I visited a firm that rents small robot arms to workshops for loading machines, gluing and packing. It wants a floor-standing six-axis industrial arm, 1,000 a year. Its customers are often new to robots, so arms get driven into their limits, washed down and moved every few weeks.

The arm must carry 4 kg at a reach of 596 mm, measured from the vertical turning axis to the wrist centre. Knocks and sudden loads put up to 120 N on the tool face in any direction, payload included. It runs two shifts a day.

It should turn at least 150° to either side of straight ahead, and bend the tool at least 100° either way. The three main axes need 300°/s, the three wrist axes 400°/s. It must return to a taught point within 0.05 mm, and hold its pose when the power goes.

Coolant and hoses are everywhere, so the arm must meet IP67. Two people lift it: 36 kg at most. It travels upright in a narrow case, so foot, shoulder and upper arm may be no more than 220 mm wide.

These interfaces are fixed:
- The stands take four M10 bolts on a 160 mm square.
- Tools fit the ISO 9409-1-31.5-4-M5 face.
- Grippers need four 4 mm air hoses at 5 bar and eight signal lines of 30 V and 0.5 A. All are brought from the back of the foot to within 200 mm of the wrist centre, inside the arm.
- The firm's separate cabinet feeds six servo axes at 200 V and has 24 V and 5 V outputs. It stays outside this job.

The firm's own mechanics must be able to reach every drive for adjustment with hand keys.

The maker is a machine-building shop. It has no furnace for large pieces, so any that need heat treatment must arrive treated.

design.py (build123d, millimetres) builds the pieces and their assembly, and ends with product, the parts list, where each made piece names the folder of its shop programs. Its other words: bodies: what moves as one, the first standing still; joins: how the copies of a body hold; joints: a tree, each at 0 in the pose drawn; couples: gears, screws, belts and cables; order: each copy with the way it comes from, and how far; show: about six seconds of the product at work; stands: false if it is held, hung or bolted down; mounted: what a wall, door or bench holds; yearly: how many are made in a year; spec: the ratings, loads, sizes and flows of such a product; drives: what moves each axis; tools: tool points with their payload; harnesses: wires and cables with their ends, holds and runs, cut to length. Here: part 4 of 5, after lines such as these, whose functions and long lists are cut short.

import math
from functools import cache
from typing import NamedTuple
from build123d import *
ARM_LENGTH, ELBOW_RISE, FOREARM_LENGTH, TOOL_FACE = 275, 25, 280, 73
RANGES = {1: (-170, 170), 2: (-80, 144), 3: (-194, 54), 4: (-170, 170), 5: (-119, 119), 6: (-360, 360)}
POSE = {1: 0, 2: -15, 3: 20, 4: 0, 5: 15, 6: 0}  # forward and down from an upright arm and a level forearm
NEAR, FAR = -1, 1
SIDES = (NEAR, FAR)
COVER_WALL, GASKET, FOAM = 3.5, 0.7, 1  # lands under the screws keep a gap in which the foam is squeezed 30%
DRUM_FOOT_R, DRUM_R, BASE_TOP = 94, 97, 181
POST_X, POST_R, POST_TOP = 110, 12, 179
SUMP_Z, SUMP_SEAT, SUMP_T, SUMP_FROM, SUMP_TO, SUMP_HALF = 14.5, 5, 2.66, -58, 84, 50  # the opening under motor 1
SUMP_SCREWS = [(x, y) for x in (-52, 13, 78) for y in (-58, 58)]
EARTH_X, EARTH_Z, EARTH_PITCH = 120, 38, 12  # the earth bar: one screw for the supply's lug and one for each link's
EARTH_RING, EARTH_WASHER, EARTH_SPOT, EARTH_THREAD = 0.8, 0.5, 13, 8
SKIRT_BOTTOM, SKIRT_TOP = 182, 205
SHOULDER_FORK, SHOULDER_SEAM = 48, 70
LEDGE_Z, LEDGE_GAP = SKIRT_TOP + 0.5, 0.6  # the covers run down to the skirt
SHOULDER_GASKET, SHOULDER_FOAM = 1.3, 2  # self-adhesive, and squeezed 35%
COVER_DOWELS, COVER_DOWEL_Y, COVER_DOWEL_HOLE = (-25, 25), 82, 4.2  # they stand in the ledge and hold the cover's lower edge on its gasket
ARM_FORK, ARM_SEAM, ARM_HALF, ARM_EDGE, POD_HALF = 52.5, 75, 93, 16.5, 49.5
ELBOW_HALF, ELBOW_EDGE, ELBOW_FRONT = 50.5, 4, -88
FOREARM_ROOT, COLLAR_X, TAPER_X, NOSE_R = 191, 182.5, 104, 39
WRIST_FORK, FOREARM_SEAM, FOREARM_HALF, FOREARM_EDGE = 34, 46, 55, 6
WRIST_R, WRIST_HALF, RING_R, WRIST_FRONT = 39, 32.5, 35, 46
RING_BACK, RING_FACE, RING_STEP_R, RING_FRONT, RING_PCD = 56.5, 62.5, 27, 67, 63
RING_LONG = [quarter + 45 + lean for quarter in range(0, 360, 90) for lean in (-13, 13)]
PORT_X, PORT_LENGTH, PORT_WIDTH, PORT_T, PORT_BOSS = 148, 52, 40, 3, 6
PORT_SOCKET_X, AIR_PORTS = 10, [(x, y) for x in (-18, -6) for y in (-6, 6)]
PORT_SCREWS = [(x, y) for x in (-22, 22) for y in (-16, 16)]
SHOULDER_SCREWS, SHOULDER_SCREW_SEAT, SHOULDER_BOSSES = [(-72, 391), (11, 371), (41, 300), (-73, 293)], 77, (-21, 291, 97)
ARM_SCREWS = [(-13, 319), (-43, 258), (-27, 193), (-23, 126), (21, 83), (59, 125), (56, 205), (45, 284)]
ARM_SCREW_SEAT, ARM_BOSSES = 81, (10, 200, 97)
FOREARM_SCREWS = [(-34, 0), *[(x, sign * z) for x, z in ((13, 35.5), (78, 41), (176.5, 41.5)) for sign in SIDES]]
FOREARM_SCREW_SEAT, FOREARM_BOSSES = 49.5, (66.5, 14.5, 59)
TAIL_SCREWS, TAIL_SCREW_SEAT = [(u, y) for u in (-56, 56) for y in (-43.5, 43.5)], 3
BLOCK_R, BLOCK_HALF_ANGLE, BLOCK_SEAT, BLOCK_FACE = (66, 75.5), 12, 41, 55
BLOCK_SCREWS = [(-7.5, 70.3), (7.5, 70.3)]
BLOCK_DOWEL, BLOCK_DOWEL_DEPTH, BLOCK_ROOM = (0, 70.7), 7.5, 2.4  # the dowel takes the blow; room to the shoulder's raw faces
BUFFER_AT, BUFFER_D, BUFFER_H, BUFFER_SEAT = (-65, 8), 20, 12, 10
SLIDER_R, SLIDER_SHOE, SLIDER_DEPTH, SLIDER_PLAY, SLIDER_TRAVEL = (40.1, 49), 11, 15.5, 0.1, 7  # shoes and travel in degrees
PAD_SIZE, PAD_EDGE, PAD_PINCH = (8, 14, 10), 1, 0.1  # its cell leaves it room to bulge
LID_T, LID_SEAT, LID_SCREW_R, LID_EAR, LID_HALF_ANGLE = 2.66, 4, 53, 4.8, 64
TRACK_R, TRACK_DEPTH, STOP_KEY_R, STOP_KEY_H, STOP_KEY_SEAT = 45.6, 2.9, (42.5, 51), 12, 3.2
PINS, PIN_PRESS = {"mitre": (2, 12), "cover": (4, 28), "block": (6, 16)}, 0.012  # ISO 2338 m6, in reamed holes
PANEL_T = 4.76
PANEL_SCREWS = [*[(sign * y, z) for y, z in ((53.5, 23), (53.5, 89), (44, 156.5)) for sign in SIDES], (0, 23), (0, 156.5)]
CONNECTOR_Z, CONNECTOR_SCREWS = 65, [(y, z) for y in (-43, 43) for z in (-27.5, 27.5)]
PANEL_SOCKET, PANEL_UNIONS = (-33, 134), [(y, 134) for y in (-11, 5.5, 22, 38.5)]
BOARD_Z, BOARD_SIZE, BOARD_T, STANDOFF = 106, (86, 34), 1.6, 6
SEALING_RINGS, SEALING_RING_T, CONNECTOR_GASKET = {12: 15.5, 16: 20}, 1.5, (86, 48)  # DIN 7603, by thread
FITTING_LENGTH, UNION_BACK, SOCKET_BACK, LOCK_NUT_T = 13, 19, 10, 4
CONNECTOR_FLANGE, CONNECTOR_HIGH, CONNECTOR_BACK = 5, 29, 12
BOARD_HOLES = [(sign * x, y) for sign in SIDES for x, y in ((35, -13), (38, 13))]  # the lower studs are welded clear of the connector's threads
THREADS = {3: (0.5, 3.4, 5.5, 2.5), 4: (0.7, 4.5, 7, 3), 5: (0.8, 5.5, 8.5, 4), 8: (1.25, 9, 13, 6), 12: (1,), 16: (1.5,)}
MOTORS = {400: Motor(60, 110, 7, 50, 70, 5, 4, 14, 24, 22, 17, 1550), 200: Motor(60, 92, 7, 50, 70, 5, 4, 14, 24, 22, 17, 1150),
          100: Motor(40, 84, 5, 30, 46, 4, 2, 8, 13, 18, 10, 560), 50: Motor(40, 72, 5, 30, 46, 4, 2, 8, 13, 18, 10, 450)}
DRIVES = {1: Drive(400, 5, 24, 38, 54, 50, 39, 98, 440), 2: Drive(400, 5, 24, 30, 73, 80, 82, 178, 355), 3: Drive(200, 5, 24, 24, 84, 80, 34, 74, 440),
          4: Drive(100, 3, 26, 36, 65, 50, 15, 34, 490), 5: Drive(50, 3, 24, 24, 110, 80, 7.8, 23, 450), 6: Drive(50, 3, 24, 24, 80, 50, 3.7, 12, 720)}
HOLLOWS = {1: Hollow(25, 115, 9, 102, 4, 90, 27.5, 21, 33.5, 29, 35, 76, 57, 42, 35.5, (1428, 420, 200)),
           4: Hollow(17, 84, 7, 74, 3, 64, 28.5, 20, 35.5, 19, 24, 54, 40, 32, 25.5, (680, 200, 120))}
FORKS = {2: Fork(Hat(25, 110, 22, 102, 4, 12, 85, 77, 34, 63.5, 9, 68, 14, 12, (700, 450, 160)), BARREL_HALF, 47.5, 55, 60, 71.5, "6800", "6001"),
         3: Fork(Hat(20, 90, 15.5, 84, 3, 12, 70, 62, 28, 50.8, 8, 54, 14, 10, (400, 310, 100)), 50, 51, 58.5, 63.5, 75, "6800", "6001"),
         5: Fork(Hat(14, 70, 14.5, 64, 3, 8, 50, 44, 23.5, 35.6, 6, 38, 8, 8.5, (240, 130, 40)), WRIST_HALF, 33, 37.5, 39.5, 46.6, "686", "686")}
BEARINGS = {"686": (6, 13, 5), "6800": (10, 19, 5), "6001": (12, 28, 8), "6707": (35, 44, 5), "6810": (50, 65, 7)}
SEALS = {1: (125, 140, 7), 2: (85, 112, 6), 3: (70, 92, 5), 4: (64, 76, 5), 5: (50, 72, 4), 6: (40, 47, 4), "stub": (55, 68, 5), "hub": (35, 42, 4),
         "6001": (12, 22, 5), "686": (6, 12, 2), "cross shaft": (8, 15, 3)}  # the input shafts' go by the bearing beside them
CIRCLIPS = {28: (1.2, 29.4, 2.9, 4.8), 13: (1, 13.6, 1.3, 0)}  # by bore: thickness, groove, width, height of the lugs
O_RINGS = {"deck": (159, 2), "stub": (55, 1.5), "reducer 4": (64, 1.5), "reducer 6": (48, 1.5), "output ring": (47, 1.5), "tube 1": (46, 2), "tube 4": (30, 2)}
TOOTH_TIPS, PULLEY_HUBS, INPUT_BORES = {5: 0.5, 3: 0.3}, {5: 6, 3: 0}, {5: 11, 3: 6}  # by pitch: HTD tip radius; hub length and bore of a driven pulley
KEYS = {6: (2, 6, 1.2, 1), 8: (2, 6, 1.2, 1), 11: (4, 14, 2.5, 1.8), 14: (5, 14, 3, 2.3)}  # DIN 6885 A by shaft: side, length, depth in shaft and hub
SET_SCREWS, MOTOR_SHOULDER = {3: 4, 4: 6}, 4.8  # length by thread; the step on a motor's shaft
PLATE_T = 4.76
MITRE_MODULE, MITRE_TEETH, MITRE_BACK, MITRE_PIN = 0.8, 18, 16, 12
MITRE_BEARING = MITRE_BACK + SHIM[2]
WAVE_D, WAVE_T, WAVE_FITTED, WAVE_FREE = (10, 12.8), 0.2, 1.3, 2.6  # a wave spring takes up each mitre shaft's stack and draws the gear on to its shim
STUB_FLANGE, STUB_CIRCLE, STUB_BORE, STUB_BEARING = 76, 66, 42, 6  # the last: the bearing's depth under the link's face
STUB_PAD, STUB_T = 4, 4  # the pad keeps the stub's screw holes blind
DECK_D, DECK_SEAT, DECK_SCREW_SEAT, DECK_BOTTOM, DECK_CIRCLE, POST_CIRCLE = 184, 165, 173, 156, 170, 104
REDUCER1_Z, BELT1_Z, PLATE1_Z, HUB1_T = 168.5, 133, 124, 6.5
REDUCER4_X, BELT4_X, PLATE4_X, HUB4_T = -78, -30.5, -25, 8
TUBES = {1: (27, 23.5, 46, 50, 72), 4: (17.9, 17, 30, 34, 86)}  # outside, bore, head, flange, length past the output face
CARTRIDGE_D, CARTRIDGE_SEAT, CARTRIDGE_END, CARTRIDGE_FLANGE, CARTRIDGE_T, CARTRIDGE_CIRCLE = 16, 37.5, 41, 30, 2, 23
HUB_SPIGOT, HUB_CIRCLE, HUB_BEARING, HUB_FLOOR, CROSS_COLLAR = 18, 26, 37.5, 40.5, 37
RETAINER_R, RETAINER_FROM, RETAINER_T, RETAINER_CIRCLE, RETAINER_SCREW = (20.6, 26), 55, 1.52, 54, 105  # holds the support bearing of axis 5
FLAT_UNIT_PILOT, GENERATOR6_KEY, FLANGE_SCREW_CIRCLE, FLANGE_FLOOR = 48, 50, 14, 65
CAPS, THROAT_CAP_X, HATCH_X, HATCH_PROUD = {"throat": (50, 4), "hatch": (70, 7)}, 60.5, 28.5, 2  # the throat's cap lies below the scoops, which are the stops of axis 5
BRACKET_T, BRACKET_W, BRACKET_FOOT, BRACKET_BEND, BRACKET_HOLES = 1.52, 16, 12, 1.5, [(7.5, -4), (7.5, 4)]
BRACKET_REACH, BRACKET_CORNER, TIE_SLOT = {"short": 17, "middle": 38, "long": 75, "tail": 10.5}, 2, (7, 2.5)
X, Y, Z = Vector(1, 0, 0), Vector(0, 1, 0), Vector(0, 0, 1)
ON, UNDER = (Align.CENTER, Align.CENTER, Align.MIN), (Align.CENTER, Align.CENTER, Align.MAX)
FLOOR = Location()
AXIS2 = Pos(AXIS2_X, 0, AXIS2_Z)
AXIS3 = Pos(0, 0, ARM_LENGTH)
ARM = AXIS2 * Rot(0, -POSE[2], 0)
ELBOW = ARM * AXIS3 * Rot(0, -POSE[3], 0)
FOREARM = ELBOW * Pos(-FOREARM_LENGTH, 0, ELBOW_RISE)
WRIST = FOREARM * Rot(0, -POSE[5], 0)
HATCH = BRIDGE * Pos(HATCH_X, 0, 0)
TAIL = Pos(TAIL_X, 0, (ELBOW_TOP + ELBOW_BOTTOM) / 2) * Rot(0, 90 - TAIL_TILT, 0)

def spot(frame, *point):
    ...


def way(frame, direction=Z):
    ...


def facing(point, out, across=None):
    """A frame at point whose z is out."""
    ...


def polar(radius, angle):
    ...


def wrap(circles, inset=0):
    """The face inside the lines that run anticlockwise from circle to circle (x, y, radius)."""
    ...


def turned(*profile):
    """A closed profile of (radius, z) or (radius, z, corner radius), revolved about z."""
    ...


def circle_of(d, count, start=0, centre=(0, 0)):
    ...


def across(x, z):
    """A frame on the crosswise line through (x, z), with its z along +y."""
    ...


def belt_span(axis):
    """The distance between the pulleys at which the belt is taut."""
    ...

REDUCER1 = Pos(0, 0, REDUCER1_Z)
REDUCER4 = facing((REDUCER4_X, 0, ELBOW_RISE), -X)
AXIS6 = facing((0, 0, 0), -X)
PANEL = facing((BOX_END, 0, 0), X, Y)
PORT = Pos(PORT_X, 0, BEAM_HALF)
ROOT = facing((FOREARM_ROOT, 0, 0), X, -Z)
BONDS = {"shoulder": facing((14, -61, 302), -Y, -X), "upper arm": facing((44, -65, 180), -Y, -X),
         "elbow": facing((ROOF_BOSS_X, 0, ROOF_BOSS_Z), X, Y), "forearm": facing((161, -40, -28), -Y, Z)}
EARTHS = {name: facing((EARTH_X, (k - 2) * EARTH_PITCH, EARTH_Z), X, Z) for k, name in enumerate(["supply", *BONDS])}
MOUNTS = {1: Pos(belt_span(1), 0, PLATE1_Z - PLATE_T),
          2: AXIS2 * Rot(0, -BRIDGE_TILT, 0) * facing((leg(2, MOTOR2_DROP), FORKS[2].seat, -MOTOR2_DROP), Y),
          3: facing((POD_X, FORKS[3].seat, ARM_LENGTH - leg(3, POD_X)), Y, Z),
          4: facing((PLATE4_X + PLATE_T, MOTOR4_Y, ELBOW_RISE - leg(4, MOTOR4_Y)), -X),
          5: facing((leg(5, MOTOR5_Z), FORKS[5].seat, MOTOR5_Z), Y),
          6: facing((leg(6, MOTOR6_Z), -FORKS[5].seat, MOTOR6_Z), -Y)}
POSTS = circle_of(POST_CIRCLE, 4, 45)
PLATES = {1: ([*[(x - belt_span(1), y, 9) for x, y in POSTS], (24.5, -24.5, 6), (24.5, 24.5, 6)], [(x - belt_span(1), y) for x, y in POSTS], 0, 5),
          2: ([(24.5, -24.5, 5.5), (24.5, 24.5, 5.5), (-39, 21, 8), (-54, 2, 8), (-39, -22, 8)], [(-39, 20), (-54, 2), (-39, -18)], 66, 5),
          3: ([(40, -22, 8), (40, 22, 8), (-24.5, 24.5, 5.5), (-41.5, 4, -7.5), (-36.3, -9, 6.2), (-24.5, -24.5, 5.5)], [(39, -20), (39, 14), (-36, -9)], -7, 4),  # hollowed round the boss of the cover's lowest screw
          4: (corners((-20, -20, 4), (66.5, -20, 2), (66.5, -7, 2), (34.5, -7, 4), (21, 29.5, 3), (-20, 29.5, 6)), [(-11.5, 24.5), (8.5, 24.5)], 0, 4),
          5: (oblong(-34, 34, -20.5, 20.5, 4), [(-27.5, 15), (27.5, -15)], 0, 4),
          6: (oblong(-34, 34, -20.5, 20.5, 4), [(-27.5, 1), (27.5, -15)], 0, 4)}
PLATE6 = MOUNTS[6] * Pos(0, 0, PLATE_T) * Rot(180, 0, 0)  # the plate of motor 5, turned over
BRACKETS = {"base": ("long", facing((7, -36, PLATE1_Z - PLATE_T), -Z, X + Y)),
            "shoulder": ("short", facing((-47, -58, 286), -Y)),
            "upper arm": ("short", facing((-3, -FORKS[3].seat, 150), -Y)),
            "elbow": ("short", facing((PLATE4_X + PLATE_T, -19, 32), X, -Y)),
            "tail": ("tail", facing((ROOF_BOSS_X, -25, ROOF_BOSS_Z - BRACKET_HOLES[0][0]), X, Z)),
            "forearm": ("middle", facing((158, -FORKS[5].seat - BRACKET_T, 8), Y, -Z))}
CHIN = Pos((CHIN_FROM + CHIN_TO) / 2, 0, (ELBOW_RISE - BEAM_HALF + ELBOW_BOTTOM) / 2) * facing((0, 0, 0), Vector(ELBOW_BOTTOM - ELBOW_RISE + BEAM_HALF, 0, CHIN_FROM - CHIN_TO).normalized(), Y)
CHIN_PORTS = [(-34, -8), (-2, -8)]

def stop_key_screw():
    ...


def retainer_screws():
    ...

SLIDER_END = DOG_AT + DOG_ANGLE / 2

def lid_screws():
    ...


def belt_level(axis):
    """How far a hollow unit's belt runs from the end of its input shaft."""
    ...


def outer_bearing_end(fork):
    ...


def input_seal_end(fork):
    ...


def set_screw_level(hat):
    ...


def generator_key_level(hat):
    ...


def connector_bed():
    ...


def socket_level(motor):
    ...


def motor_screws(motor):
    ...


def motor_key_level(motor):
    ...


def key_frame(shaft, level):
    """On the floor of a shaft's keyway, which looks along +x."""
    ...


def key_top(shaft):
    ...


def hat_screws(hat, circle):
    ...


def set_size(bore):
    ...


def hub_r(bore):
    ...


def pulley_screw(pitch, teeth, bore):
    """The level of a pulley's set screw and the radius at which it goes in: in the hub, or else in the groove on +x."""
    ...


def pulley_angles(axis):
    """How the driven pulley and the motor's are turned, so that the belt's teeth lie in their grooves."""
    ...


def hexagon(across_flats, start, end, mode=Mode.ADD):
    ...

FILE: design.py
def make_signal_socket(rear=False):
    """M12 A-coded, eight contacts, M16 x 1.5; screwed in from the front, or put in from the rear under a nut."""
    top, collar = (LOCK_NUT_T + 1, -PANEL_T - SEALING_RING_T - 3.5) if rear else (0, 0)
    with BuildPart() as part:
        add(turned((0, -SOCKET_BACK), (8, -SOCKET_BACK), (8, top), (7, top), (7, 12.5), (6.5, 13), (6, 13), (6, 5), (4.2, 5), (4.2, 12), (0, 12)))
        hexagon(20, collar, collar + 3.5)
        with Locations(*[(*p, 12) for p in [(0, 0), *circle_of(5.5, 7)]]):
            Hole(0.45, 6)
        with Locations((-4.2, 0, 12)):
            Hole(0.7, 7)  # the coding notch
    return part.part


def make_lock_nut():
    with BuildPart() as part:
        hexagon(19, 0, LOCK_NUT_T)
        Hole(8)
    return part.part


def make_main_connector():
    """Heavy-duty bulkhead housing with a power insert and a signal insert."""
    with BuildPart() as part:
        with BuildSketch():
            RectangleRounded(96, 65, 5)
        extrude(amount=CONNECTOR_FLANGE)
        with BuildSketch():
            RectangleRounded(88, 46, 9)
        extrude(amount=17)
        with BuildSketch():
            RectangleRounded(84, 42, 8)
        extrude(amount=CONNECTOR_HIGH)
        fillet(part.faces().sort_by(Axis.Z)[-1].edges(), 1.5)
        extrude(wrap(connector_bed()), amount=GASKET, mode=Mode.SUBTRACT)
        with Locations((0, 0, GASKET)):
            Box(72, 34, CONNECTOR_BACK + GASKET, align=UNDER)
        with BuildSketch(Plane.XY.offset(CONNECTOR_HIGH)):
            RectangleRounded(78, 36, 4)
            with GridLocations(36, 0, 2, 1):
                Rectangle(33, 30, mode=Mode.SUBTRACT)
                with GridLocations(5, 4.6, 6, 6):
                    Circle(1)
        extrude(amount=-10, mode=Mode.SUBTRACT)
        with Locations(*CONNECTOR_SCREWS):
            Hole(2.25)
    return part.part


# ---- Fitting list: every copy with its body and place, in the order of assembly
PLACES, BODIES, JOINS, JOINTS, COUPLES, MOTOR_AT, LUGS = {}, {"base": []}, [], [], [], {}, {}
LINKS = ["base", "shoulder", "upper arm", "elbow", "forearm", "wrist", "flange"]
OVER = Rot(180, 0, 0)


def numbers(vector):
    return [round(v, 5) for v in vector]


def fit(piece, body, place, pressed_on=None):
    PLACES.setdefault(piece, []).append(place)
    name = f"{piece}-{len(PLACES[piece])}"
    BODIES.setdefault(body, []).append(name)
    if pressed_on:
        JOINS.append([name, pressed_on, "press"])
    return name


def put(names, frame=None, travel=40, direction=Z):
    """A step of the order: the copies come from the frame's direction."""
    step = {"put": [names] if isinstance(names, str) else names}
    return step if frame is None else {**step, "from": numbers(way(frame, direction)), "travel": travel}


def group(name, *steps):
    return {"group": name, "steps": list(steps)}


def locked(step, host):
    JOINS.extend([name, host, "glue"] for name in step["put"])
    return step


def screws(size, body, frame, points, level, kind="Cap screw"):
    return put([fit(f"{kind} {size}", body, frame * Pos(*p, level)) for p in points], frame, int(size.split("x")[1]) + 1)


def key(body, frame, shaft, level):
    """It lies in the shaft's keyway, which looks along the frame's x."""
    return put(fit(key_name(shaft), body, frame * key_frame(shaft, level)), frame, 6, X)


def key_name(shaft):
    return "Key {0}x{0}x{1}".format(*KEYS[shaft])


def set_screw(hub, body, frame, shaft, level=0):
    """It bears on the key, and only keeps the hub from sliding."""
    size, length = set_size(shaft), SET_SCREWS[set_size(shaft)]
    return locked(put(fit(f"Set screw M{size}x{length}", body, frame * facing((key_top(shaft) + length, 0, level), X)), frame, 14, X), hub)


def pin(name, body, frame, host):
    """Pressed in from the frame's z, down to its origin."""
    return put(fit("Pin {}x{}".format(*PINS[name]), body, frame, host), frame, 20)


def mitre_pin(body, frame, shaft):
    return pin("mitre", body, frame * facing((-PINS["mitre"][1] / 2, 0, MITRE_PIN), X), shaft)


def bearing(name, frame, level, housing, shaft):
    """Both rings; housing and shaft are each (body, the copy that the ring is pressed on, or None where it floats)."""
    return [fit(f"Bearing {name} {ring} ring", body, frame * Pos(0, 0, level), copy) for ring, (body, copy) in (("outer", housing), ("inner", shaft))]


def bonded(rings, housing):
    """A thin outer ring is set in retaining compound: a press that held in warm aluminium would close its raceway."""
    JOINS.append([rings[0], housing, "glue"])
    return rings


def seal(name, body, frame, level, housing):
    """A lip seal pressed in from the frame's z, its air side at level."""
    return put(fit("Lip seal {}x{}x{}".format(*SEALS[name]), body, frame * Pos(0, 0, level) * OVER, housing), frame, 25)


def o_ring(name, body, frame, level):
    """Laid in from the frame's z, with its top at level."""
    return put(fit("O-ring {}x{}".format(*O_RINGS[name]), body, frame * Pos(0, 0, level - O_RINGS[name][1] / 2)), frame, 25)


def hinge(name, on, moves, frame, axis=None):
    joint = {"name": name, "type": "hinge", "on": on, "moves": moves, "at": numbers(frame.position), "axis": numbers(way(frame))}
    JOINTS.append({**joint, "range": [end - POSE[axis] for end in RANGES[axis]]} if axis else joint)


def belt_frames(axis, link, driven):
    """The belt's place round the driven pulley's middle, and the places of both pulleys."""
    mount = link * MOUNTS[axis]
    toward = mount.position - driven
    belt = facing(driven, way(mount), toward - way(mount) * toward.dot(way(mount)))
    angles = pulley_angles(axis)
    return belt, belt * Rot(0, 0, angles[0]), belt * Pos(belt_span(axis), 0, 0) * Rot(0, 0, angles[1])


def pulley_name(pitch, teeth, bore):
    return f"Pulley {pitch}M {teeth} teeth bore {bore}"


def motor_unit(axis, body, link, driven, driven_pulley, socket_turn):
    """The steps that put a motor on its plate and key the pulley to its shaft. The loose belt is hung on it, and slides on to the driven pulley as the motor goes in."""
    drive, mount, rotor = DRIVES[axis], link * MOUNTS[axis], f"rotor {axis}"
    motor, case, (belt, _, pulley) = MOTORS[drive.watts], mount * Rot(0, 0, socket_turn), belt_frames(axis, link, driven)
    shaft = facing(mount.position, way(mount), way(pulley, X))
    parts = [fit(f"Servo {drive.watts} W", body, case), fit(f"Servo {drive.watts} W rotor", rotor, shaft)]
    plate = fit("Motor plate 5", body, link * PLATE6) if axis == 6 else fit(f"Motor plate {axis}", body, mount)
    wheel, band = fit(pulley_name(drive.pitch, drive.motor_teeth, motor.shaft), rotor, pulley), fit(f"Belt {axis}", body, belt)
    MOTOR_AT[axis] = (parts, case)
    hinge(rotor, body, rotor, mount)
    COUPLES.append({"follows": rotor, "drive": "cross shaft" if axis == 6 else f"input {axis}", "between": [wheel, driven_pulley], "belt": band})
    return [put(parts), key(rotor, shaft, motor.shaft, motor_key_level(motor)), put(plate, mount),
            screws("M5x12" if motor.screw == 5 else "M4x10", body, case * OVER, [(x, -y) for x, y in motor_screws(motor)], motor.flange),
            put(wheel, mount), set_screw(wheel, rotor, pulley, motor.shaft), {"put": [band], "in_place": "wound"}]


def bracket(body, link, place=None):
    kind, foot = BRACKETS[place or body]
    seat = link * foot * (Pos(0, 0, BRACKET_T) * OVER if body == "forearm" else FLOOR)  # the forearm's reaches in through a window
    return [put(fit(f"Cable bracket {kind}", body, link * foot), seat, 50), screws("M3x6", body, seat, BRACKET_HOLES, BRACKET_T)]


def earth_screw(lug, body, seat):
    """One lug to a screw, under a lock washer."""
    washer = fit("Lock washer", body, seat * Pos(0, 0, EARTH_RING))
    LUGS[lug] = (washer, seat)
    return [put(washer, seat, 10), screws("M4x8", body, seat, [(0, 0)], EARTH_RING + EARTH_WASHER, "Stainless screw")]


def hollow_unit(axis, link, seat):
    """The group of a hollow reducer and its pulley, and the pulley's middle."""
    unit, fixed, moving, body = HOLLOWS[axis], LINKS[axis - 1], LINKS[axis], f"input {axis}"
    end, driven = spot(seat, 0, 0, -unit.end), spot(seat, 0, 0, -unit.end - belt_level(axis))
    clock = way(belt_frames(axis, link, driven)[1], X)
    hub = facing(end, -way(seat), clock)
    parts = [fit(f"Reducer {axis} housing", fixed, seat), fit(f"Reducer {axis} output", moving, seat), fit(f"Reducer {axis} input", body, facing(seat.position, way(seat), clock))]
    hinge(f"axis {axis}", fixed, moving, seat * Pos(0, 0, unit.face), axis)
    hinge(body, fixed, body, seat)
    COUPLES.append({"follows": body, "drive": f"axis {axis}", "ratio": -DRIVES[axis].reduction, "between": [parts[2], parts[1]], "unit": True})
    size, level = ("M3x8", 4) if axis == 1 else ("M3x20", 16)
    return group(f"reducer {axis}", put(parts), put(fit(f"Hollow pulley {axis}", body, hub), hub), screws(size, body, hub, circle_of(unit.input_circle, 6), level)), driven


def fork_inner(axis, frame, housing):
    """The steps that sink a hat reducer, its seal and the bearings into the link that turns between the cheeks."""
    fork, fixed, moving = FORKS[axis], LINKS[axis - 1], LINKS[axis]
    hat, far, near = fork.hat, frame * across(0, 0), frame * facing((0, 0, 0), -Y)
    floor = fork.pad - hat.length
    steps = [put(bearing(fork.inner, far, floor + 1.5, (moving, housing), (f"input {axis}", None)), far),
             put([fit(f"Reducer {axis} flexspline", moving, far * Pos(0, 0, floor)), fit(f"Reducer {axis} circular spline", fixed, far * Pos(0, 0, floor) * Rot(0, 0, POSE[axis]))], far),
             screws("M4x30" if hat.screw == 4 else "M3x20", moving, far, hat_screws(hat, hat.circle), floor + hat.ring), seal(axis, moving, far, fork.face, housing)]
    if axis == 3:
        steps.insert(0, locked(put([fit("Thread insert", moving, far * Pos(*p, floor)) for p in hat_screws(hat, hat.circle)], far), housing))
    if axis != 5:
        steps += [put(bonded(bearing("6810", near, fork.face - STUB_BEARING - BEARINGS["6810"][2], (moving, None), (fixed, None)), housing), near), seal("stub", moving, near, fork.face - 0.3, housing)]
    return steps


def fork_outer(axis, link, frame, socket_turn):
    """The steps that follow once the inner link lies in the fork: input shaft, cap, stub, motor and belt."""
    fork, drive, fixed, body = FORKS[axis], DRIVES[axis], LINKS[axis - 1], f"input {axis}"
    hat, far, near, (_, seat_d, width) = fork.hat, frame * across(0, 0), frame * facing((0, 0, 0), -Y), BEARINGS[fork.outer]
    floor, driven, bore, ring = fork.pad - hat.length, spot(far, 0, 0, fork.belt), INPUT_BORES[drive.pitch], outer_bearing_end(fork) - width
    pulley = belt_frames(axis, link, driven)[1]
    spindle = pulley * Pos(0, 0, -fork.belt)
    shaft, generator = fit(f"Input shaft {axis}", body, spindle), fit(f"Reducer {axis} wave generator", body, spindle * Pos(0, 0, floor))
    cap, wheel = fit(f"Bearing cap {axis}", fixed, far), fit(pulley_name(drive.pitch, drive.input_teeth, bore), body, pulley)
    hinge(f"axis {axis}", fixed, LINKS[axis], near, axis)
    hinge(body, fixed, body, far)
    COUPLES.append({"follows": body, "drive": f"axis {axis}", "ratio": drive.reduction, "between": [generator, f"Reducer {axis} flexspline-1"], "unit": True})
    motor = motor_unit(axis, fixed, link, driven, wheel, socket_turn)
    clip = fit(f"Circlip {seat_d}", fixed, far * Pos(0, 0, ring - CIRCLIPS[seat_d][0]))
    JOINS.append([clip, cap, "snap"])
    steps = [group(f"cap {axis}", put(cap), put(bearing(fork.outer, far, ring, (fixed, None), (body, shaft)), far, 20, -Z), put(clip, far, 10, -Z)),
             group(body, put(shaft), key(body, spindle, hat.bore, floor + generator_key_level(hat)), put(generator, far, 70), set_screw(generator, body, spindle, hat.bore, floor + set_screw_level(hat)),
                   put(f"@cap {axis}", far, 45),  # pressed on by a sleeve that reaches the inner ring through the seal's empty seat
                   seal(fork.outer, fixed, far, input_seal_end(fork), cap), key(body, pulley, bore, PULLEY_HUBS[drive.pitch] / 2), put(wheel, far),
                   set_screw(wheel, body, pulley, bore, pulley_screw(drive.pitch, drive.input_teeth, bore)[0])),
             put(f"@{body}", far, 60), screws({2: "M4x20", 3: "M3x20", 5: "M3x12"}[axis], fixed, far, hat_screws(hat, hat.hub_circle), fork.cap)]
    if axis != 5:
        seat = near * Pos(0, 0, fork.seat + STUB_PAD)
        steps += [o_ring("stub", fixed, seat, -0.3), put(fit("Stub", fixed, seat), near), screws("M4x10", fixed, seat, circle_of(STUB_CIRCLE, 6), STUB_T)]
    mount = link * MOUNTS[axis]
    fixing = screws("M4x10", fixed, mount, PLATES[5][1], PLATE_T, "Button screw") if axis == 5 else screws(f"M{PLATES[axis][3]}x12", fixed, mount, PLATES[axis][1], PLATE_T)
    return [*steps, group(f"motor {axis}", *motor), put(f"@motor {axis}", mount, 140), fixing]


def fit_axis_1():
    unit, under = HOLLOWS[1], Pos(0, 0, PLATE1_Z) * OVER
    base, deck, (reducer, driven) = fit("Base", "base", FLOOR), fit("Drive deck", "base", FLOOR), hollow_unit(1, FLOOR, REDUCER1)
    motor = motor_unit(1, "base", FLOOR, driven, "Hollow pulley 1-1", -90)
    shoulder, output = fit("Shoulder", "shoulder", FLOOR), REDUCER1 * Pos(0, 0, unit.face)
    return [put(base), o_ring("deck", "base", FLOOR, DECK_SEAT - 0.3),
            reducer, group("motor 1", *motor, *bracket("base", FLOOR), put([fit("Motor post", "base", Pos(*p)) for p in POSTS], FLOOR)),
            group("drive 1", put(deck), put("@reducer 1", FLOOR, 60), screws("M4x20", "base", REDUCER1, circle_of(unit.circle, 12), unit.flange_t), seal(1, "base", FLOOR, BASE_TOP, deck),
                  put("@motor 1", under), screws("M5x45", "base", under, POSTS, PLATE_T)),
            {"put": ["@drive 1"], "path": [[0, 0, 17], [-8, 0, 0], [0, 0, 3], [-7, 0, 0], [0, 0, 200]]}, screws("M5x16", "base", FLOOR, circle_of(DECK_CIRCLE, 8, 22.5), DECK_SCREW_SEAT),
            locked(screws("M8x12", "base", FLOOR, [(POST_X, 0)], POST_TOP), base),
            group("shoulder", put(shoulder), put(fit("Wear sleeve", "shoulder", Pos(0, 0, SKIRT_BOTTOM), shoulder), under), put(fit("Cable tube 1", "shoulder", output, shoulder), under),
                  o_ring("tube 1", "shoulder", output * OVER, 0.2) | {"travel": 85},
                  *[pin("cover", "shoulder", Pos(x, side * COVER_DOWEL_Y, SKIRT_BOTTOM + PINS["cover"][1]) * OVER, shoulder) | {"travel": 30} for side in SIDES for x in COVER_DOWELS]),
            put("@shoulder", FLOOR, 90), screws("M4x12", "shoulder", output, circle_of(unit.output_circle, 12), HUB1_T),
            put(fit("Sealing cap 70x7", "shoulder", HATCH * Pos(0, 0, HATCH_PROUD) * OVER, shoulder), HATCH), *bracket("shoulder", FLOOR)]


def foam(piece, body, face):
    """A gasket in the gap under a face."""
    return put(fit(piece, body, face * Pos(0, 0, -(GASKET + FOAM) / 2)), face)


def fit_axis_2():
    arm, face = fit("Upper arm", "upper arm", ARM), ARM * facing((0, -BLOCK_SEAT, 0), -Y)
    return [group("upper arm", put(arm), *fork_inner(2, ARM, arm), *bracket("upper arm", ARM)), put("@upper arm", ARM, 150), *fork_outer(2, FLOOR, AXIS2, 180),
            pin("block", "upper arm", face * Pos(*BLOCK_DOWEL, -BLOCK_DOWEL_DEPTH), arm), put(fit("Stop block", "upper arm", face), face, 60),
            locked(screws("M4x16", "upper arm", face, BLOCK_SCREWS, BLOCK_FACE - BLOCK_SEAT - 4.5, "Plated screw"), arm)]


def fit_axis_3():
    elbow, seat, plate = fit("Elbow", "elbow", ELBOW), ELBOW * REDUCER4, ELBOW * MOUNTS[4] * OVER
    inner, outer = fork_inner(3, ELBOW, elbow), fork_outer(3, ARM, ARM * AXIS3, 90)
    reducer, driven = hollow_unit(4, ELBOW, seat)
    motor = motor_unit(4, "elbow", ELBOW, driven, "Hollow pulley 4-1", 0)
    buffer = ELBOW * facing((BUFFER_AT[0], -FORKS[3].face, BUFFER_AT[1]), -Y)
    stop, front = fit("Stop pin", "elbow", buffer, elbow), seat * Pos(0, 0, REDUCER4_X - ELBOW_FRONT)
    return [reducer, group("motor 4", *motor, *bracket("elbow", ELBOW)),
            group("elbow", put(elbow), *inner, o_ring("reducer 4", "elbow", seat, -0.3), put("@reducer 4", seat, 80), screws("M3x14", "elbow", seat, circle_of(HOLLOWS[4].circle, 12), HOLLOWS[4].flange_t),
                  put(fit("Stop key", "elbow", front), front), locked(screws("M3x14", "elbow", front, [stop_key_screw()], -STOP_KEY_SEAT), elbow),
                  put("@motor 4", plate, 120), screws("M4x12", "elbow", plate, [(x, -y) for x, y in PLATES[4][1]], 0),
                  locked(screws("M5x5", "elbow", ELBOW * CHIN, CHIN_PORTS, 0.2, "Set screw"), elbow)),
            put("@elbow", ARM, 130), *outer, put(stop, buffer), put(fit("Buffer", "elbow", buffer), buffer), locked(screws("M4x6", "elbow", buffer, [(0, 0)], BUFFER_SEAT, "Pan screw"), stop)]


def fit_axis_4():
    forearm, output = fit("Forearm", "forearm", FOREARM), ELBOW * REDUCER4 * Pos(0, 0, HOLLOWS[4].face)
    head, root = fit("Tube head", "forearm", output, forearm), FOREARM * ROOT
    tube = fit("Cable tube 4", "forearm", output, head)
    pads = [fit("Stop pad", "forearm", root * Rot(0, 0, sign * SLIDER_END) * Pos(SLIDER_R[0] + PAD_SIZE[0] / 2, sign * (PAD_SIZE[1] / 2 - PAD_PINCH), -SLIDER_DEPTH)) for sign in SIDES]
    JOINS.extend([pad, forearm, "glue"] for pad in pads)  # by their back ends, before the slider is greased
    return [group("tube 4", put(head), put(tube, output, 15, -Z)),
            group("forearm", put(forearm), put("@tube 4", output, 30, -Z), o_ring("tube 4", "forearm", output * OVER, 0.2) | {"travel": 95}, seal(4, "forearm", root, 0, forearm),
                  put(pads, root), put(fit("Stop slider", "forearm", root), root), put(fit("Stop lid", "forearm", root * Pos(0, 0, -LID_SEAT)), root),
                  locked(screws("M3x8", "forearm", root, lid_screws(), LID_T - LID_SEAT, "Button screw"), forearm)),
            put("@forearm", output, 110), screws("M3x12", "forearm", output, circle_of(HOLLOWS[4].output_circle, 12), HUB4_T) | {"travel": FOREARM_ROOT},
            put(fit("Tube mouth", "forearm", output * Pos(0, 0, -TUBES[4][4]) * OVER, tube), output, 90, -Z), *bracket("elbow", ELBOW, "tail"), *bracket("forearm", FOREARM),
            put(fit("Sealing cap 50x4", "forearm", FOREARM * facing((THROAT_CAP_X - CAPS["throat"][1], 0, 0), X), forearm), FOREARM, 25, -X)]

def mitre_shaft(name, frame, collar, housing, shaft, gear, body):
    """The group of a shaft with its pressed bearing, and the steps that slide it into its housing. No press goes through the balls."""
    outer = collar - BEARINGS["686"][2]
    steps = [put(housing), put(bearing("686", frame, MITRE_BEARING, ("wrist", housing), (body, None)), frame, 15, -Z), put(fit("Wave spring", "wrist", frame * Pos(0, 0, outer - WAVE_FITTED)), frame),
             put(f"@{name}", frame), put(fit("Shim", body, frame * Pos(0, 0, MITRE_BACK)), frame, 15, -Z), put(gear, frame, 15, -Z), mitre_pin(body, frame, shaft)]
    return group(name, put(shaft), put(bearing("686", frame, outer, ("wrist", None), (body, shaft)), frame, 40, -Z)), steps


def fit_wrist():
    wrist, front, near = fit("Wrist", "wrist", WRIST), WRIST * AXIS6, WRIST * facing((0, 0, 0), -Y)
    inner, outer = fork_inner(5, WRIST, wrist), fork_outer(5, FOREARM, FOREARM, -90)
    driven = spot(near, 0, 0, FORKS[5].belt)
    pulley = belt_frames(6, FOREARM, driven)[1]
    cross = pulley * Pos(0, 0, -FORKS[5].belt)
    mesh = way(cross.inverse(), way(front))  # the pinion's gap meets the gear's tooth
    spindle = facing(front.position, way(front), way(near)) * Rot(0, 0, math.degrees(math.atan2(mesh.Y, mesh.X)) + 180 / MITRE_TEETH)
    cartridge, pinion_axle, pinion = fit("Pinion cartridge", "wrist", front), fit("Pinion shaft", "input 6", spindle), fit("Mitre gear", "input 6", spindle)
    hub, cross_axle, gear = fit("Wrist hub", "wrist", near), fit("Cross shaft", "cross shaft", cross), fit("Mitre gear", "cross shaft", cross)
    generator, wheel, ring = fit("Reducer 6 wave generator", "input 6", spindle), fit(pulley_name(3, DRIVES[6].input_teeth, 6), "cross shaft", pulley), fit("Output ring", "wrist", front)
    unit = [fit("Reducer 6 housing", "wrist", front), fit("Reducer 6 output", "flange", front)]
    hinge("axis 6", "wrist", "flange", front * Pos(0, 0, RING_BACK), 6)
    hinge("input 6", "wrist", "input 6", front)
    hinge("cross shaft", "wrist", "cross shaft", near)
    COUPLES.extend([{"follows": "input 6", "drive": "axis 6", "ratio": -DRIVES[6].reduction, "between": [generator, unit[1]], "unit": True},
                    {"follows": "cross shaft", "drive": "input 6", "ratio": -1, "between": [gear, pinion]}])
    motor = motor_unit(6, "forearm", FOREARM, driven, wheel, 90)
    boss = FOREARM * facing((0, -HUB_BEARING - BEARINGS["6707"][2], 0), -Y)
    pinion_unit, pinion_steps = mitre_shaft("pinion shaft", spindle, CARTRIDGE_END, cartridge, pinion_axle, pinion, "input 6")
    cross_unit, cross_steps = mitre_shaft("cross shaft", cross, CROSS_COLLAR, hub, cross_axle, gear, "cross shaft")
    return [pinion_unit, group("pinion", *pinion_steps, key("input 6", spindle, 8, GENERATOR6_KEY)),
            group("output ring", put(ring), seal(6, "wrist", front, RING_FRONT - 1.2, ring) | {"from": numbers(-way(front))}, o_ring("output ring", "wrist", front * OVER, -RING_BACK - 0.3)),
            group("wrist", put(wrist), *inner, put("@pinion", front, 50), locked(screws("M3x6", "wrist", front, circle_of(CARTRIDGE_CIRCLE, 2), CARTRIDGE_SEAT + CARTRIDGE_T, "Button screw"), wrist),
                  put(generator, front), set_screw(generator, "input 6", spindle, 8, GENERATOR6_KEY),
                  o_ring("reducer 6", "wrist", front, WRIST_FRONT - 0.3), put(unit, front), put(fit("Tool flange", "flange", front), front),
                  screws("M3x8", "flange", front, circle_of(FLANGE_SCREW_CIRCLE, 6), FLANGE_FLOOR), put("@output ring", front), screws("M3x12", "wrist", front, circle_of(RING_PCD, 8), RING_FACE),
                  screws("M3x25", "wrist", front, [polar(RING_PCD / 2, angle) for angle in RING_LONG], RING_FACE)),
            seal("hub", "forearm", near * OVER, SEALS["hub"][2] + 0.3 - HUB_BEARING, "Forearm-1") | {"from": numbers(way(near))},
            put(bonded(bearing("6707", near, HUB_BEARING, ("forearm", None), ("wrist", None)), "Forearm-1"), near), put(fit("Bearing retainer", "forearm", boss), boss),
            locked(screws("M3x6", "forearm", boss, retainer_screws(), RETAINER_T, "Button screw"), "Forearm-1"), put("@wrist", FOREARM, 90, -X), *outer,
            cross_unit, group("hub", *cross_steps, seal("cross shaft", "wrist", near, HUB_FLOOR, hub), key("cross shaft", pulley, 6, 0)),
            put("@hub", near, 50), screws("M3x12", "wrist", near, circle_of(HUB_CIRCLE, 4, 45), HUB_FLOOR - 3), put(wheel, near), set_screw(wheel, "cross shaft", pulley, 6),
            group("motor 6", *motor), put("@motor 6", near, 110),
            screws("M4x10", "forearm", FOREARM * MOUNTS[6], [(x, -y) for x, y in PLATES[6][1]], PLATE_T, "Button screw")]


BOARD = PANEL * Pos(0, BOARD_Z, -STANDOFF) * Rot(0, 180, 0)


def fit_earths():
    bar = [earth_screw(f"bar {name}", "base", seat) for name, seat in EARTHS.items()]
    links = [earth_screw(f"{name} earth", name, link * seat) for (name, seat), link in zip(BONDS.items(), (FLOOR, ARM, ELBOW, FOREARM))]
    return [step for steps in bar + links for step in steps]


def fit_ports():
    outside, top, sump = PANEL * Pos(0, 0, PANEL_T), FOREARM * PORT, Pos(0, 0, SUMP_SEAT) * OVER
    panel, studs = fit("Rear panel", "base", PANEL), [fit("Weld stud", "base", PANEL * Pos(y, BOARD_Z + z) * OVER) for y, z in BOARD_HOLES]
    JOINS.extend([name, panel, "weld"] for name in studs)  # they leave the panel whole, and earth the board's screen net
    return [group("rear panel", put(panel), put(studs, PANEL, 10, -Z), foam("Connector gasket", "base", outside * Pos(0, CONNECTOR_Z, GASKET)),
                  put(fit("Main connector", "base", outside * Pos(0, CONNECTOR_Z)), PANEL), locked(screws("M4x10", "base", outside * Pos(0, CONNECTOR_Z), CONNECTOR_SCREWS, CONNECTOR_FLANGE), panel),
                  put(fit("Sealing ring 16", "base", PANEL * Pos(*PANEL_SOCKET, -SEALING_RING_T)), PANEL, 10, -Z),
                  put(fit("Panel socket", "base", outside * Pos(*PANEL_SOCKET) * Rot(0, 0, 30)), PANEL, 25, -Z), put(fit("Lock nut", "base", outside * Pos(*PANEL_SOCKET) * Rot(0, 0, 30)), PANEL, 16),
                  put([fit("Sealing ring 12", "base", outside * Pos(*p)) for p in PANEL_UNIONS], PANEL),
                  *[put(fit("Bulkhead union", "base", outside * Pos(*p, SEALING_RING_T) * Rot(0, 0, 30)), PANEL) for p in PANEL_UNIONS],
                  put(fit("Encoder board", "base", BOARD), BOARD), screws("M3x5", "base", BOARD, BOARD_HOLES, BOARD_T, "Button screw")),
            group("port plate", put(fit("Port plate", "forearm", top)), put(fit("Sealing ring 16", "forearm", top * Pos(PORT_SOCKET_X, 0, PORT_T)), top),
                  put(fit("Signal socket", "forearm", top * Pos(PORT_SOCKET_X, 0, PORT_T + SEALING_RING_T)), top),
                  *[put(fit("Air fitting", "forearm", top * Pos(*p, -PORT_BOSS) * OVER), top, 10, -Z) for p in AIR_PORTS], put([fit("Port plug", "forearm", top * Pos(*p, PORT_T)) for p in AIR_PORTS], top)),
            foam("Port gasket", "forearm", top), put("@port plate", top), screws("M3x8", "forearm", top, PORT_SCREWS, PORT_T, "Stainless screw"),
            foam("Panel gasket", "base", PANEL), put("@rear panel", PANEL), screws("M4x12", "base", PANEL, PANEL_SCREWS, PANEL_T),
            foam("Floor gasket", "base", sump), put(fit("Floor plate", "base", sump), sump), screws("M3x8", "base", sump, SUMP_SCREWS, SUMP_T, "Button screw")]


def side_cover(name, body, link, side, seam, points, seat, size, middle=GASKET / 2, thickness=FOAM):
    out, soft = link * facing((0, 0, 0), Y * side), link * facing((0, side * (seam + middle) + thickness / 2, 0), -Y)
    return [put(fit(f"{name.capitalize()} gasket", body, soft), out), put(fit(f"{'Near' if side == NEAR else 'Far'} {name} cover", body, link), out),
            screws(size, body, out, [(x, -side * z) for x, z in points], seat, "Stainless screw")]


def fit_covers():
    steps = []
    for side in SIDES:
        soft, cover, fixing = side_cover("shoulder", "shoulder", FLOOR, side, SHOULDER_SEAM, SHOULDER_SCREWS, SHOULDER_SCREW_SEAT, "M3x12", SHOULDER_FOAM / 2, SHOULDER_FOAM)
        JOINS.append([*soft["put"], "Shoulder-1", "glue"])
        swing = {"at": [0, side * COVER_DOWEL_Y, LEDGE_Z + 2], "axis": [-side, 0, 0], "angle": 2}  # the cover is hooked on its dowels and swung shut
        steps += [soft, {"put": cover["put"], "turn": swing, "path": [[0, 0, 4.5], [0, side * 40, 0]]}, fixing]
        steps += side_cover("arm", "upper arm", ARM, side, ARM_SEAM, ARM_SCREWS, ARM_SCREW_SEAT, "M3x12")
        steps += side_cover("forearm", "forearm", FOREARM, side, FOREARM_SEAM, FOREARM_SCREWS, FOREARM_SCREW_SEAT, "M3x8")
    tail = ELBOW * TAIL
    return [*steps, foam("Elbow gasket", "elbow", tail * Pos(0, 0, GASKET)), put(fit("Elbow cover", "elbow", tail), tail), screws("M3x10", "elbow", tail, TAIL_SCREWS, TAIL_SCREW_SEAT, "Stainless screw")]


# Liquid flange sealant goes on the faces that are too narrow for an O-ring: the three circular splines, the wrist hub and the tool flange.
# The reducers' screws take thread locker; the open reducers, the mitre gears, the stop slider, the O-rings, the lips and the harness in both tubes take grease. These are no steps here
ORDER = [*fit_axis_1(), *fit_axis_2(), *fit_axis_3(), *fit_axis_4(), *fit_wrist(), *fit_earths(), *fit_ports(), *fit_covers()]


def copies(piece, shape):
    return [place * shape for place in PLACES[piece]]


# ---- Wiring
# Supply rails, all from the cabinet through the main connector; its amplifiers with their fuses and overload trips, brake outputs and two-channel stop circuit are left out.
#   U, V, W 1 to 6: servo amplifiers 1 to 6, 200 V, 2.8 A (axes 1, 2), 1.6 A (3), 1.1 A (4), 0.7 A (5, 6), three times that at peaks; PTFE wires to the motors' Micro-Fit plugs.
#   PE: the connector's earth contact (37), which is one with its housing and the panel, to the earth bar in the base. From the bar a 1 mm2 bond without a plug goes to
#     a screw of its own in shoulder, upper arm, elbow and forearm (0.03 ohm at most); each motor has its PE core besides.
#   B+, B- 1 to 6: brake outputs 1 to 6, 24 V, 0.3 A each, in the same plugs. The stop button cuts amplifiers and brake outputs, and the springs set the brakes.
#   +5V, 0V: encoder supply, 5 V, 0.6 A, to J7 of the encoder board, and from J1 to J6 in screened pairs, like each encoder's RS-485 lines.
#   SCREEN: a solder sleeve joins each encoder's three screens to one drain wire, on pin 7 at the encoder's case and at the board, which earths it through its studs and passes it on to the cabinet's cable.
#   BAT: the board's 3.6 V cell, 0.2 mA, for the turn counters, in each encoder's third pair.
#   IO 1 to 8: the user's tool lines, 30 V, 0.5 A, from the rear panel to the port plate, in four screened pairs with the screens on both sockets' shells, beside four air hoses for 5 bar.
# Across each joint the wires, pairs and hoses lie loose and greased, so that each twists by itself; they are tied with the joint in the middle of its range.
# At axis 1 a loop that hangs free in the base shares the twist. Along axis 4 they lie straight for 160 mm, which is enough for the thin pairs;
# the hoses have no screen or strands, and are sheared 4% at most.
PHASE_AMPS = {400: 2.8, 200: 1.6, 100: 1.1, 50: 0.7}
LINK_NETS = ["+5V", "0V", *[f"D{axis}{line}" for axis in DRIVES for line in "AB"], "SCREEN", "SCREEN"]


def encoder_nets(axis):
    return ["+5V", "0V", f"D{axis}A", f"D{axis}B", "BAT", "0V", "SCREEN"]


def point(frame, *at):
    return numbers(spot(frame, *at))


def end(on, by, frame, *at, out=Z, row=X, **more):
    return {"on": on, "by": by, "at": point(frame, *at), "out": numbers(way(frame, out)), "row": numbers(way(frame, row)), **more}


def motor_end(axis, by, side):
    (case, _), frame = MOTOR_AT[axis]
    motor = MOTORS[DRIVES[axis].watts]
    return end(case, by, frame, motor.socket_face, side * 6.5, socket_level(motor), out=X, row=Y, keyed=f"sleeve marked {axis}")


def board_end(number):
    return {"board": "Encoder board-1", "ref": f"J{number}", "keyed": f"sleeve marked {number}"}


def tie(copy, place, link, bundle):
    kind, foot = BRACKETS[place]
    off, along = (-BRACKET_T - bundle / 2, Z) if kind == "tail" else (bundle / 2, Y)
    return {"tie": f"Cable bracket {kind}-{copy}", "at": point(link * foot, off, 0, BRACKET_REACH[kind]), "along": numbers(way(link * foot, along))}


def braided(*via):
    """A run across a joint, in a loose braid that keeps it off the cast walls."""
    return {"via": list(via), "cover": "braid"}


def power_wires(axis):
    amps, gauge = PHASE_AMPS[DRIVES[axis].watts], 22 if axis < 3 else 24 if axis == 3 else 26
    cores = [(f"U{axis}", gauge, "red", amps), (f"V{axis}", gauge, "white", amps), (f"W{axis}", gauge, "black", amps), ("PE", gauge, "green-yellow", 0),
             (f"B{axis}+", 26, "brown", 0.3), (f"B{axis}-", 26, "blue", 0.3)]
    return [[net, f"main.{6 * (axis - 1) + pin}", f"m{axis}.{pin}", f"AWG{size} PTFE torsion flex 600 V {colour}", load] for pin, (net, size, colour, load) in enumerate(cores, 1)]


def screened_pair(start, stop, cores, mm2=0.05, d=1.6):
    """Thin-walled, so that it bears some 1200 degrees of twist a metre."""
    return {"kind": f"1x2x{mm2} FEP 600 V spiral-screened torsion robot cable", "d": d, "from": start, "to": stop, "cores": [[net, str(pin), str(pin), colour, amps] for pin, net, colour, amps in cores]}


def encoder_pairs(axis):
    cores = list(zip(range(1, 8), encoder_nets(axis), ("red", "black", "blue", "white", "orange", "brown", "grey"), (0.1, 0.1, 0.02, 0.02, 0.001, 0.001, 0)))
    return [screened_pair(f"b{axis}", f"e{axis}", pair) for pair in (cores[:2], cores[2:4] + cores[6:], cores[4:6])]


def tool_pairs():
    cores = [(pin, f"IO{pin}", colour, 0.5) for pin, colour in enumerate("white brown green yellow grey pink blue red".split(), 1)]
    return [screened_pair("io", "tool", cores[k:k + 2], 0.08, 1.7) for k in range(0, 8, 2)]


def harnesses():
    inside, plate = PANEL * Pos(0, 0, PANEL_T), FOREARM * PORT
    ends = {"main": end("Rear panel-1", "heavy-duty 37", inside, -18, CONNECTOR_Z, -CONNECTOR_BACK, out=-Z, drawn="Main connector-1", amps=10, keyed="coding pins"),
            **{lug: end(washer, "ring M4", seat, 0, 0, 0, out=X, row=Z) for lug, (washer, seat) in LUGS.items()},
            "io": end("Rear panel-1", "M12 8", inside, *PANEL_SOCKET, -SOCKET_BACK, out=-Z, drawn="Panel socket-1"),
            "tool": end("Port plate-1", "M12 8", plate, PORT_SOCKET_X, 0, PORT_T + SEALING_RING_T - SOCKET_BACK, out=-Z, drawn="Signal socket-1", fitted_in_place=True),
            **{f"m{axis}": motor_end(axis, "Micro-Fit 2x3", NEAR) for axis in DRIVES},
            **{f"e{axis}": motor_end(axis, "JST GH 7", FAR) for axis in DRIVES}, **{f"b{axis}": board_end(axis) for axis in DRIVES},
            **{f"air{k}": end(f"Bulkhead union-{k}", "fitting", inside, *p, SEALING_RING_T - UNION_BACK, out=-Z) for k, p in enumerate(PANEL_UNIONS, 1)},
            **{f"port{k}": end(f"Air fitting-{k}", "fitting", plate, *p, -PORT_BOSS - FITTING_LENGTH, out=-Z) for k, p in enumerate(AIR_PORTS, 1)}}
    holds = {"fan": {"at": [78, -42, 92], "along": [-1, 0, 0.2]}, "bonds": {"at": [92, -38, 42], "along": [-1, -0.3, 0]}, "base": tie(1, "base", FLOOR, 15.4), "shoulder": tie(1, "shoulder", FLOOR, 15.4),
             "arm": tie(2, "upper arm", ARM, 14.6), "elbow": tie(3, "elbow", ELBOW, 13.7), "tail": tie(1, "tail", ELBOW, 12.2), "forearm": tie(1, "forearm", FOREARM, 12)}
    loop2, loop3 = [[-24, -78, 308], [-4, -76, 285], [-16, -58, 256]], [point(ARM, 22, -74, 176), point(ARM, 44, -70, 150), point(ARM, 50, -44, 126)]
    loop4 = [point(ELBOW, *p) for p in ((43, -22, 43), (51, -11, 33), (42, 0, 24), (20, 0, ELBOW_RISE), (-5, 0, ELBOW_RISE))]
    side4 = [point(ELBOW, 10, -36, 46), point(ELBOW, 34, -38, 30), point(ELBOW, 48, -26, 10)]
    hose_loop = [point(plate, -20, 2, -43), point(plate, -30, 17, -40), point(plate, -14, 30, -37), point(plate, 8, 29, -35), point(plate, 18, 14, -34)]
    runs = [["main", 110, "fan", 150, [46, -58, 100], [36, -68, 74], [32, -52, 48], "base"],  # this loop and the leads let the rear panel come 120 mm off
            ["io", 125, "fan"], *[[f"air{k}", 107 + 8 * k, "fan"] for k in range(1, 5)], *[[f"b{axis}", 125 - 1.5 * axis, "fan"] for axis in DRIVES],
            ["fan", 135, [60, -40, 70], [62, -46, 44], [60, -46, 24], "m1"], ["fan", 140, [52, -40, 72], [44, -50, 46], [48, -46, 24], "e1"], ["main", 150, [112, -8, 76], [98, 8, 64], [104, -14, 60], "bar supply"],
            *[[f"bar {link}", 58 + EARTH_PITCH * k, "bonds"] for k, link in enumerate(BONDS)], ["bonds", 95, [50, -48, 38], "base"],
            braided("base", 455, [-34, -52, 38], [-62, -20, 32], [-50, 14, 28], [-18, 12, 30], [0, 0, 58], [0, 0, 115], [0, 0, 185], [-18, -22, 222], [-36, -64, 252], "shoulder"),
            ["shoulder", 70, [-24, -72, 308], "shoulder earth"], ["arm", 60, point(ARM, 16, -70, 176), "upper arm earth"],
            ["elbow", 100, point(ELBOW, -8, -14, 52), point(ELBOW, -6, 18, 58), point(ELBOW, 8, 27, 60), "elbow earth"], ["forearm", 78, point(FOREARM, 146, -14, 5), point(FOREARM, 145, -30, -4), point(FOREARM, 150, -43, -6), "forearm earth"],
            ["shoulder", 140, *loop2, "m2"], ["shoulder", 150, *loop2, "e2"],
            braided("shoulder", 270, point(AXIS2, 0, -72, -20), point(AXIS2, 0, -42, 0), point(ARM, 4, -10, 45), point(ARM, 0, -32, 95), point(ARM, 2, -62, 116), "arm"),
            ["arm", 135, *loop3, "m3"], ["arm", 145, *loop3, "e3"],
            braided("arm", 262, point(ARM, 4, -76, 180), point(ARM, 40, -76, 225), point(ARM, 28, -78, 268), point(ELBOW, 0, -52, 0), "elbow"),
            ["elbow", 120, *side4, "m4"], ["elbow", 130, *side4, "e4"],
            ["elbow", 38, "tail", 229, *loop4, point(FOREARM, 178, 0, 0), "forearm"],  # the tail's tie holds the loop clear of the castings, so it touches only the smooth tube
            ["forearm", 55, point(FOREARM, 138, -20, 10), "m5"], ["forearm", 140, point(FOREARM, 128, 8, 14), point(FOREARM, 118, -12, 30), "e5"],
            ["forearm", 95, point(FOREARM, 120, 14, 16), point(FOREARM, 98, 23, 32), "m6"], ["forearm", 115, point(FOREARM, 120, 14, 16), point(FOREARM, 98, 23, 32), "e6"],
            ["forearm", 105, point(FOREARM, 144, -14, 14), point(FOREARM, 156, -30, 20), point(FOREARM, 164, -14, 22), "tool"],  # with slack to connect the port plate while it is held off
            *[["forearm", 150 if k < 4 else 143, *hose_loop, point(plate, x + 12, y, -34), f"port{k}"] for k, (x, y) in enumerate(AIR_PORTS, 1)]]
    wires = [wire for axis in DRIVES for wire in power_wires(axis)] + [["PE", "main.37", "bar supply.1", "1.5 mm2 green-yellow"]]
    wires += [["PE", f"bar {link}.1", f"{link} earth.1", "1 mm2 PTFE torsion flex 600 V green-yellow"] for link in BONDS]
    hoses = [{"kind": "blue PU hose 4x2.5", "d": 4, "from": f"air{k}", "to": f"port{k}"} for k in range(1, 5)]
    return [{"name": "Arm", "after": "@motor 6", "ends": ends, "holds": holds, "runs": runs, "wires": wires, "cables": [*[pair for axis in DRIVES for pair in encoder_pairs(axis)], *tool_pairs(), *hoses]},
            {"name": "Encoder link", "after": "Encoder board-1",
             "ends": {"board": board_end(7), "link": end("Rear panel-1", "heavy-duty 36", inside, 18, CONNECTOR_Z, -CONNECTOR_BACK, out=-Z, drawn="Main connector-1", amps=10, keyed="coding pins")},
             "runs": [{"via": ["board", 75, [118, 28, 86], "link"], "cover": "twisted"}],
             "wires": [[net, f"board.{pin}", f"link.{pin}", f"AWG26 PTFE {colour}", 0.6 if pin < 3 else 0.02]
                       for pin, (net, colour) in enumerate(zip(LINK_NETS, ["red", "black", *["blue", "white"] * 6, "grey", "grey"]), 1)]}]


# ---- Parts list
WHITE, BLACK, ALLOY, SHAFT_STEEL = "#f1f2f5 paint", "#2e2f31 paint", "aluminium 6061-T6", "steel C45"
MADE = {("aluminium A356", BLACK): ["Base"],  # the foundry treats all castings to T6, which is no step here
        ("aluminium A356", WHITE): ["Shoulder", "Upper arm", "Elbow", "Forearm", "Wrist", "Elbow cover", *[f"{side} {link} cover" for link in ("shoulder", "arm", "forearm") for side in ("Near", "Far")]],
        (ALLOY, "aluminium"): ["Drive deck"],
        (ALLOY, "grey anodised aluminium"): ["Hollow pulley 1", "Hollow pulley 4"],
        (ALLOY, WHITE): ["Port plate"],
        (SHAFT_STEEL, "steel"): ["Input shaft 2", "Input shaft 3", "Input shaft 5", "Cross shaft", "Pinion shaft", "Pinion cartridge", "Motor post"],
        (SHAFT_STEEL, "blackened steel"): ["Stub", "Wrist hub", "Output ring", "Tool flange", "Stop pin", *[f"Bearing cap {axis}" for axis in FORKS]],
        (SHAFT_STEEL, WHITE): ["Stop block"],
        ("alloy steel 42CrMo4", "zinc steel"): ["Stop slider", "Stop key"],
        ("mild steel S235", "zinc steel"): ["Stop lid", *[f"Motor plate {axis}" for axis in range(1, 6)]],
        ("mild steel S235", BLACK): ["Rear panel", "Floor plate"],
        ("steel DC01", "zinc steel"): ["Bearing retainer", *[f"Cable bracket {kind}" for kind in BRACKET_REACH]],
        ("stainless steel 304", "stainless steel"): ["Cable tube 4", "Tube head"],
        ("acetal (POM)", "white plastic"): ["Cable tube 1", "Tube mouth"],
        ("foam", "#dcdde0 rubber"): [f"{place} gasket" for place in ("Shoulder", "Arm", "Forearm", "Elbow", "Port")],  # closed-cell silicone foam
        ("foam", "black rubber"): ["Panel gasket", "Connector gasket", "Floor gasket"],
        ("FR4", "green"): ["Encoder board"]}


def thread(size, start, end, male=False):
    return {"male": male, "d": size, "pitch": THREADS[size][0], "from": numbers(start), "to": numbers(end)}


def tapped(size, points, top, floor):
    return [thread(size, (*p, top), (*p, floor)) for p in points]


def set_thread(bore, level, radius=None):
    return [thread(set_size(bore), (radius or hub_r(bore), 0, level), (bore / 2, 0, level))]


def unit(name, grams, finish="steel", material="steel", threads=()):
    return {"bought": name, "material": material, "finish": finish, "grams": round(grams, 1 if grams >= 0.1 else 2), **({"threads": threads} if threads else {})}
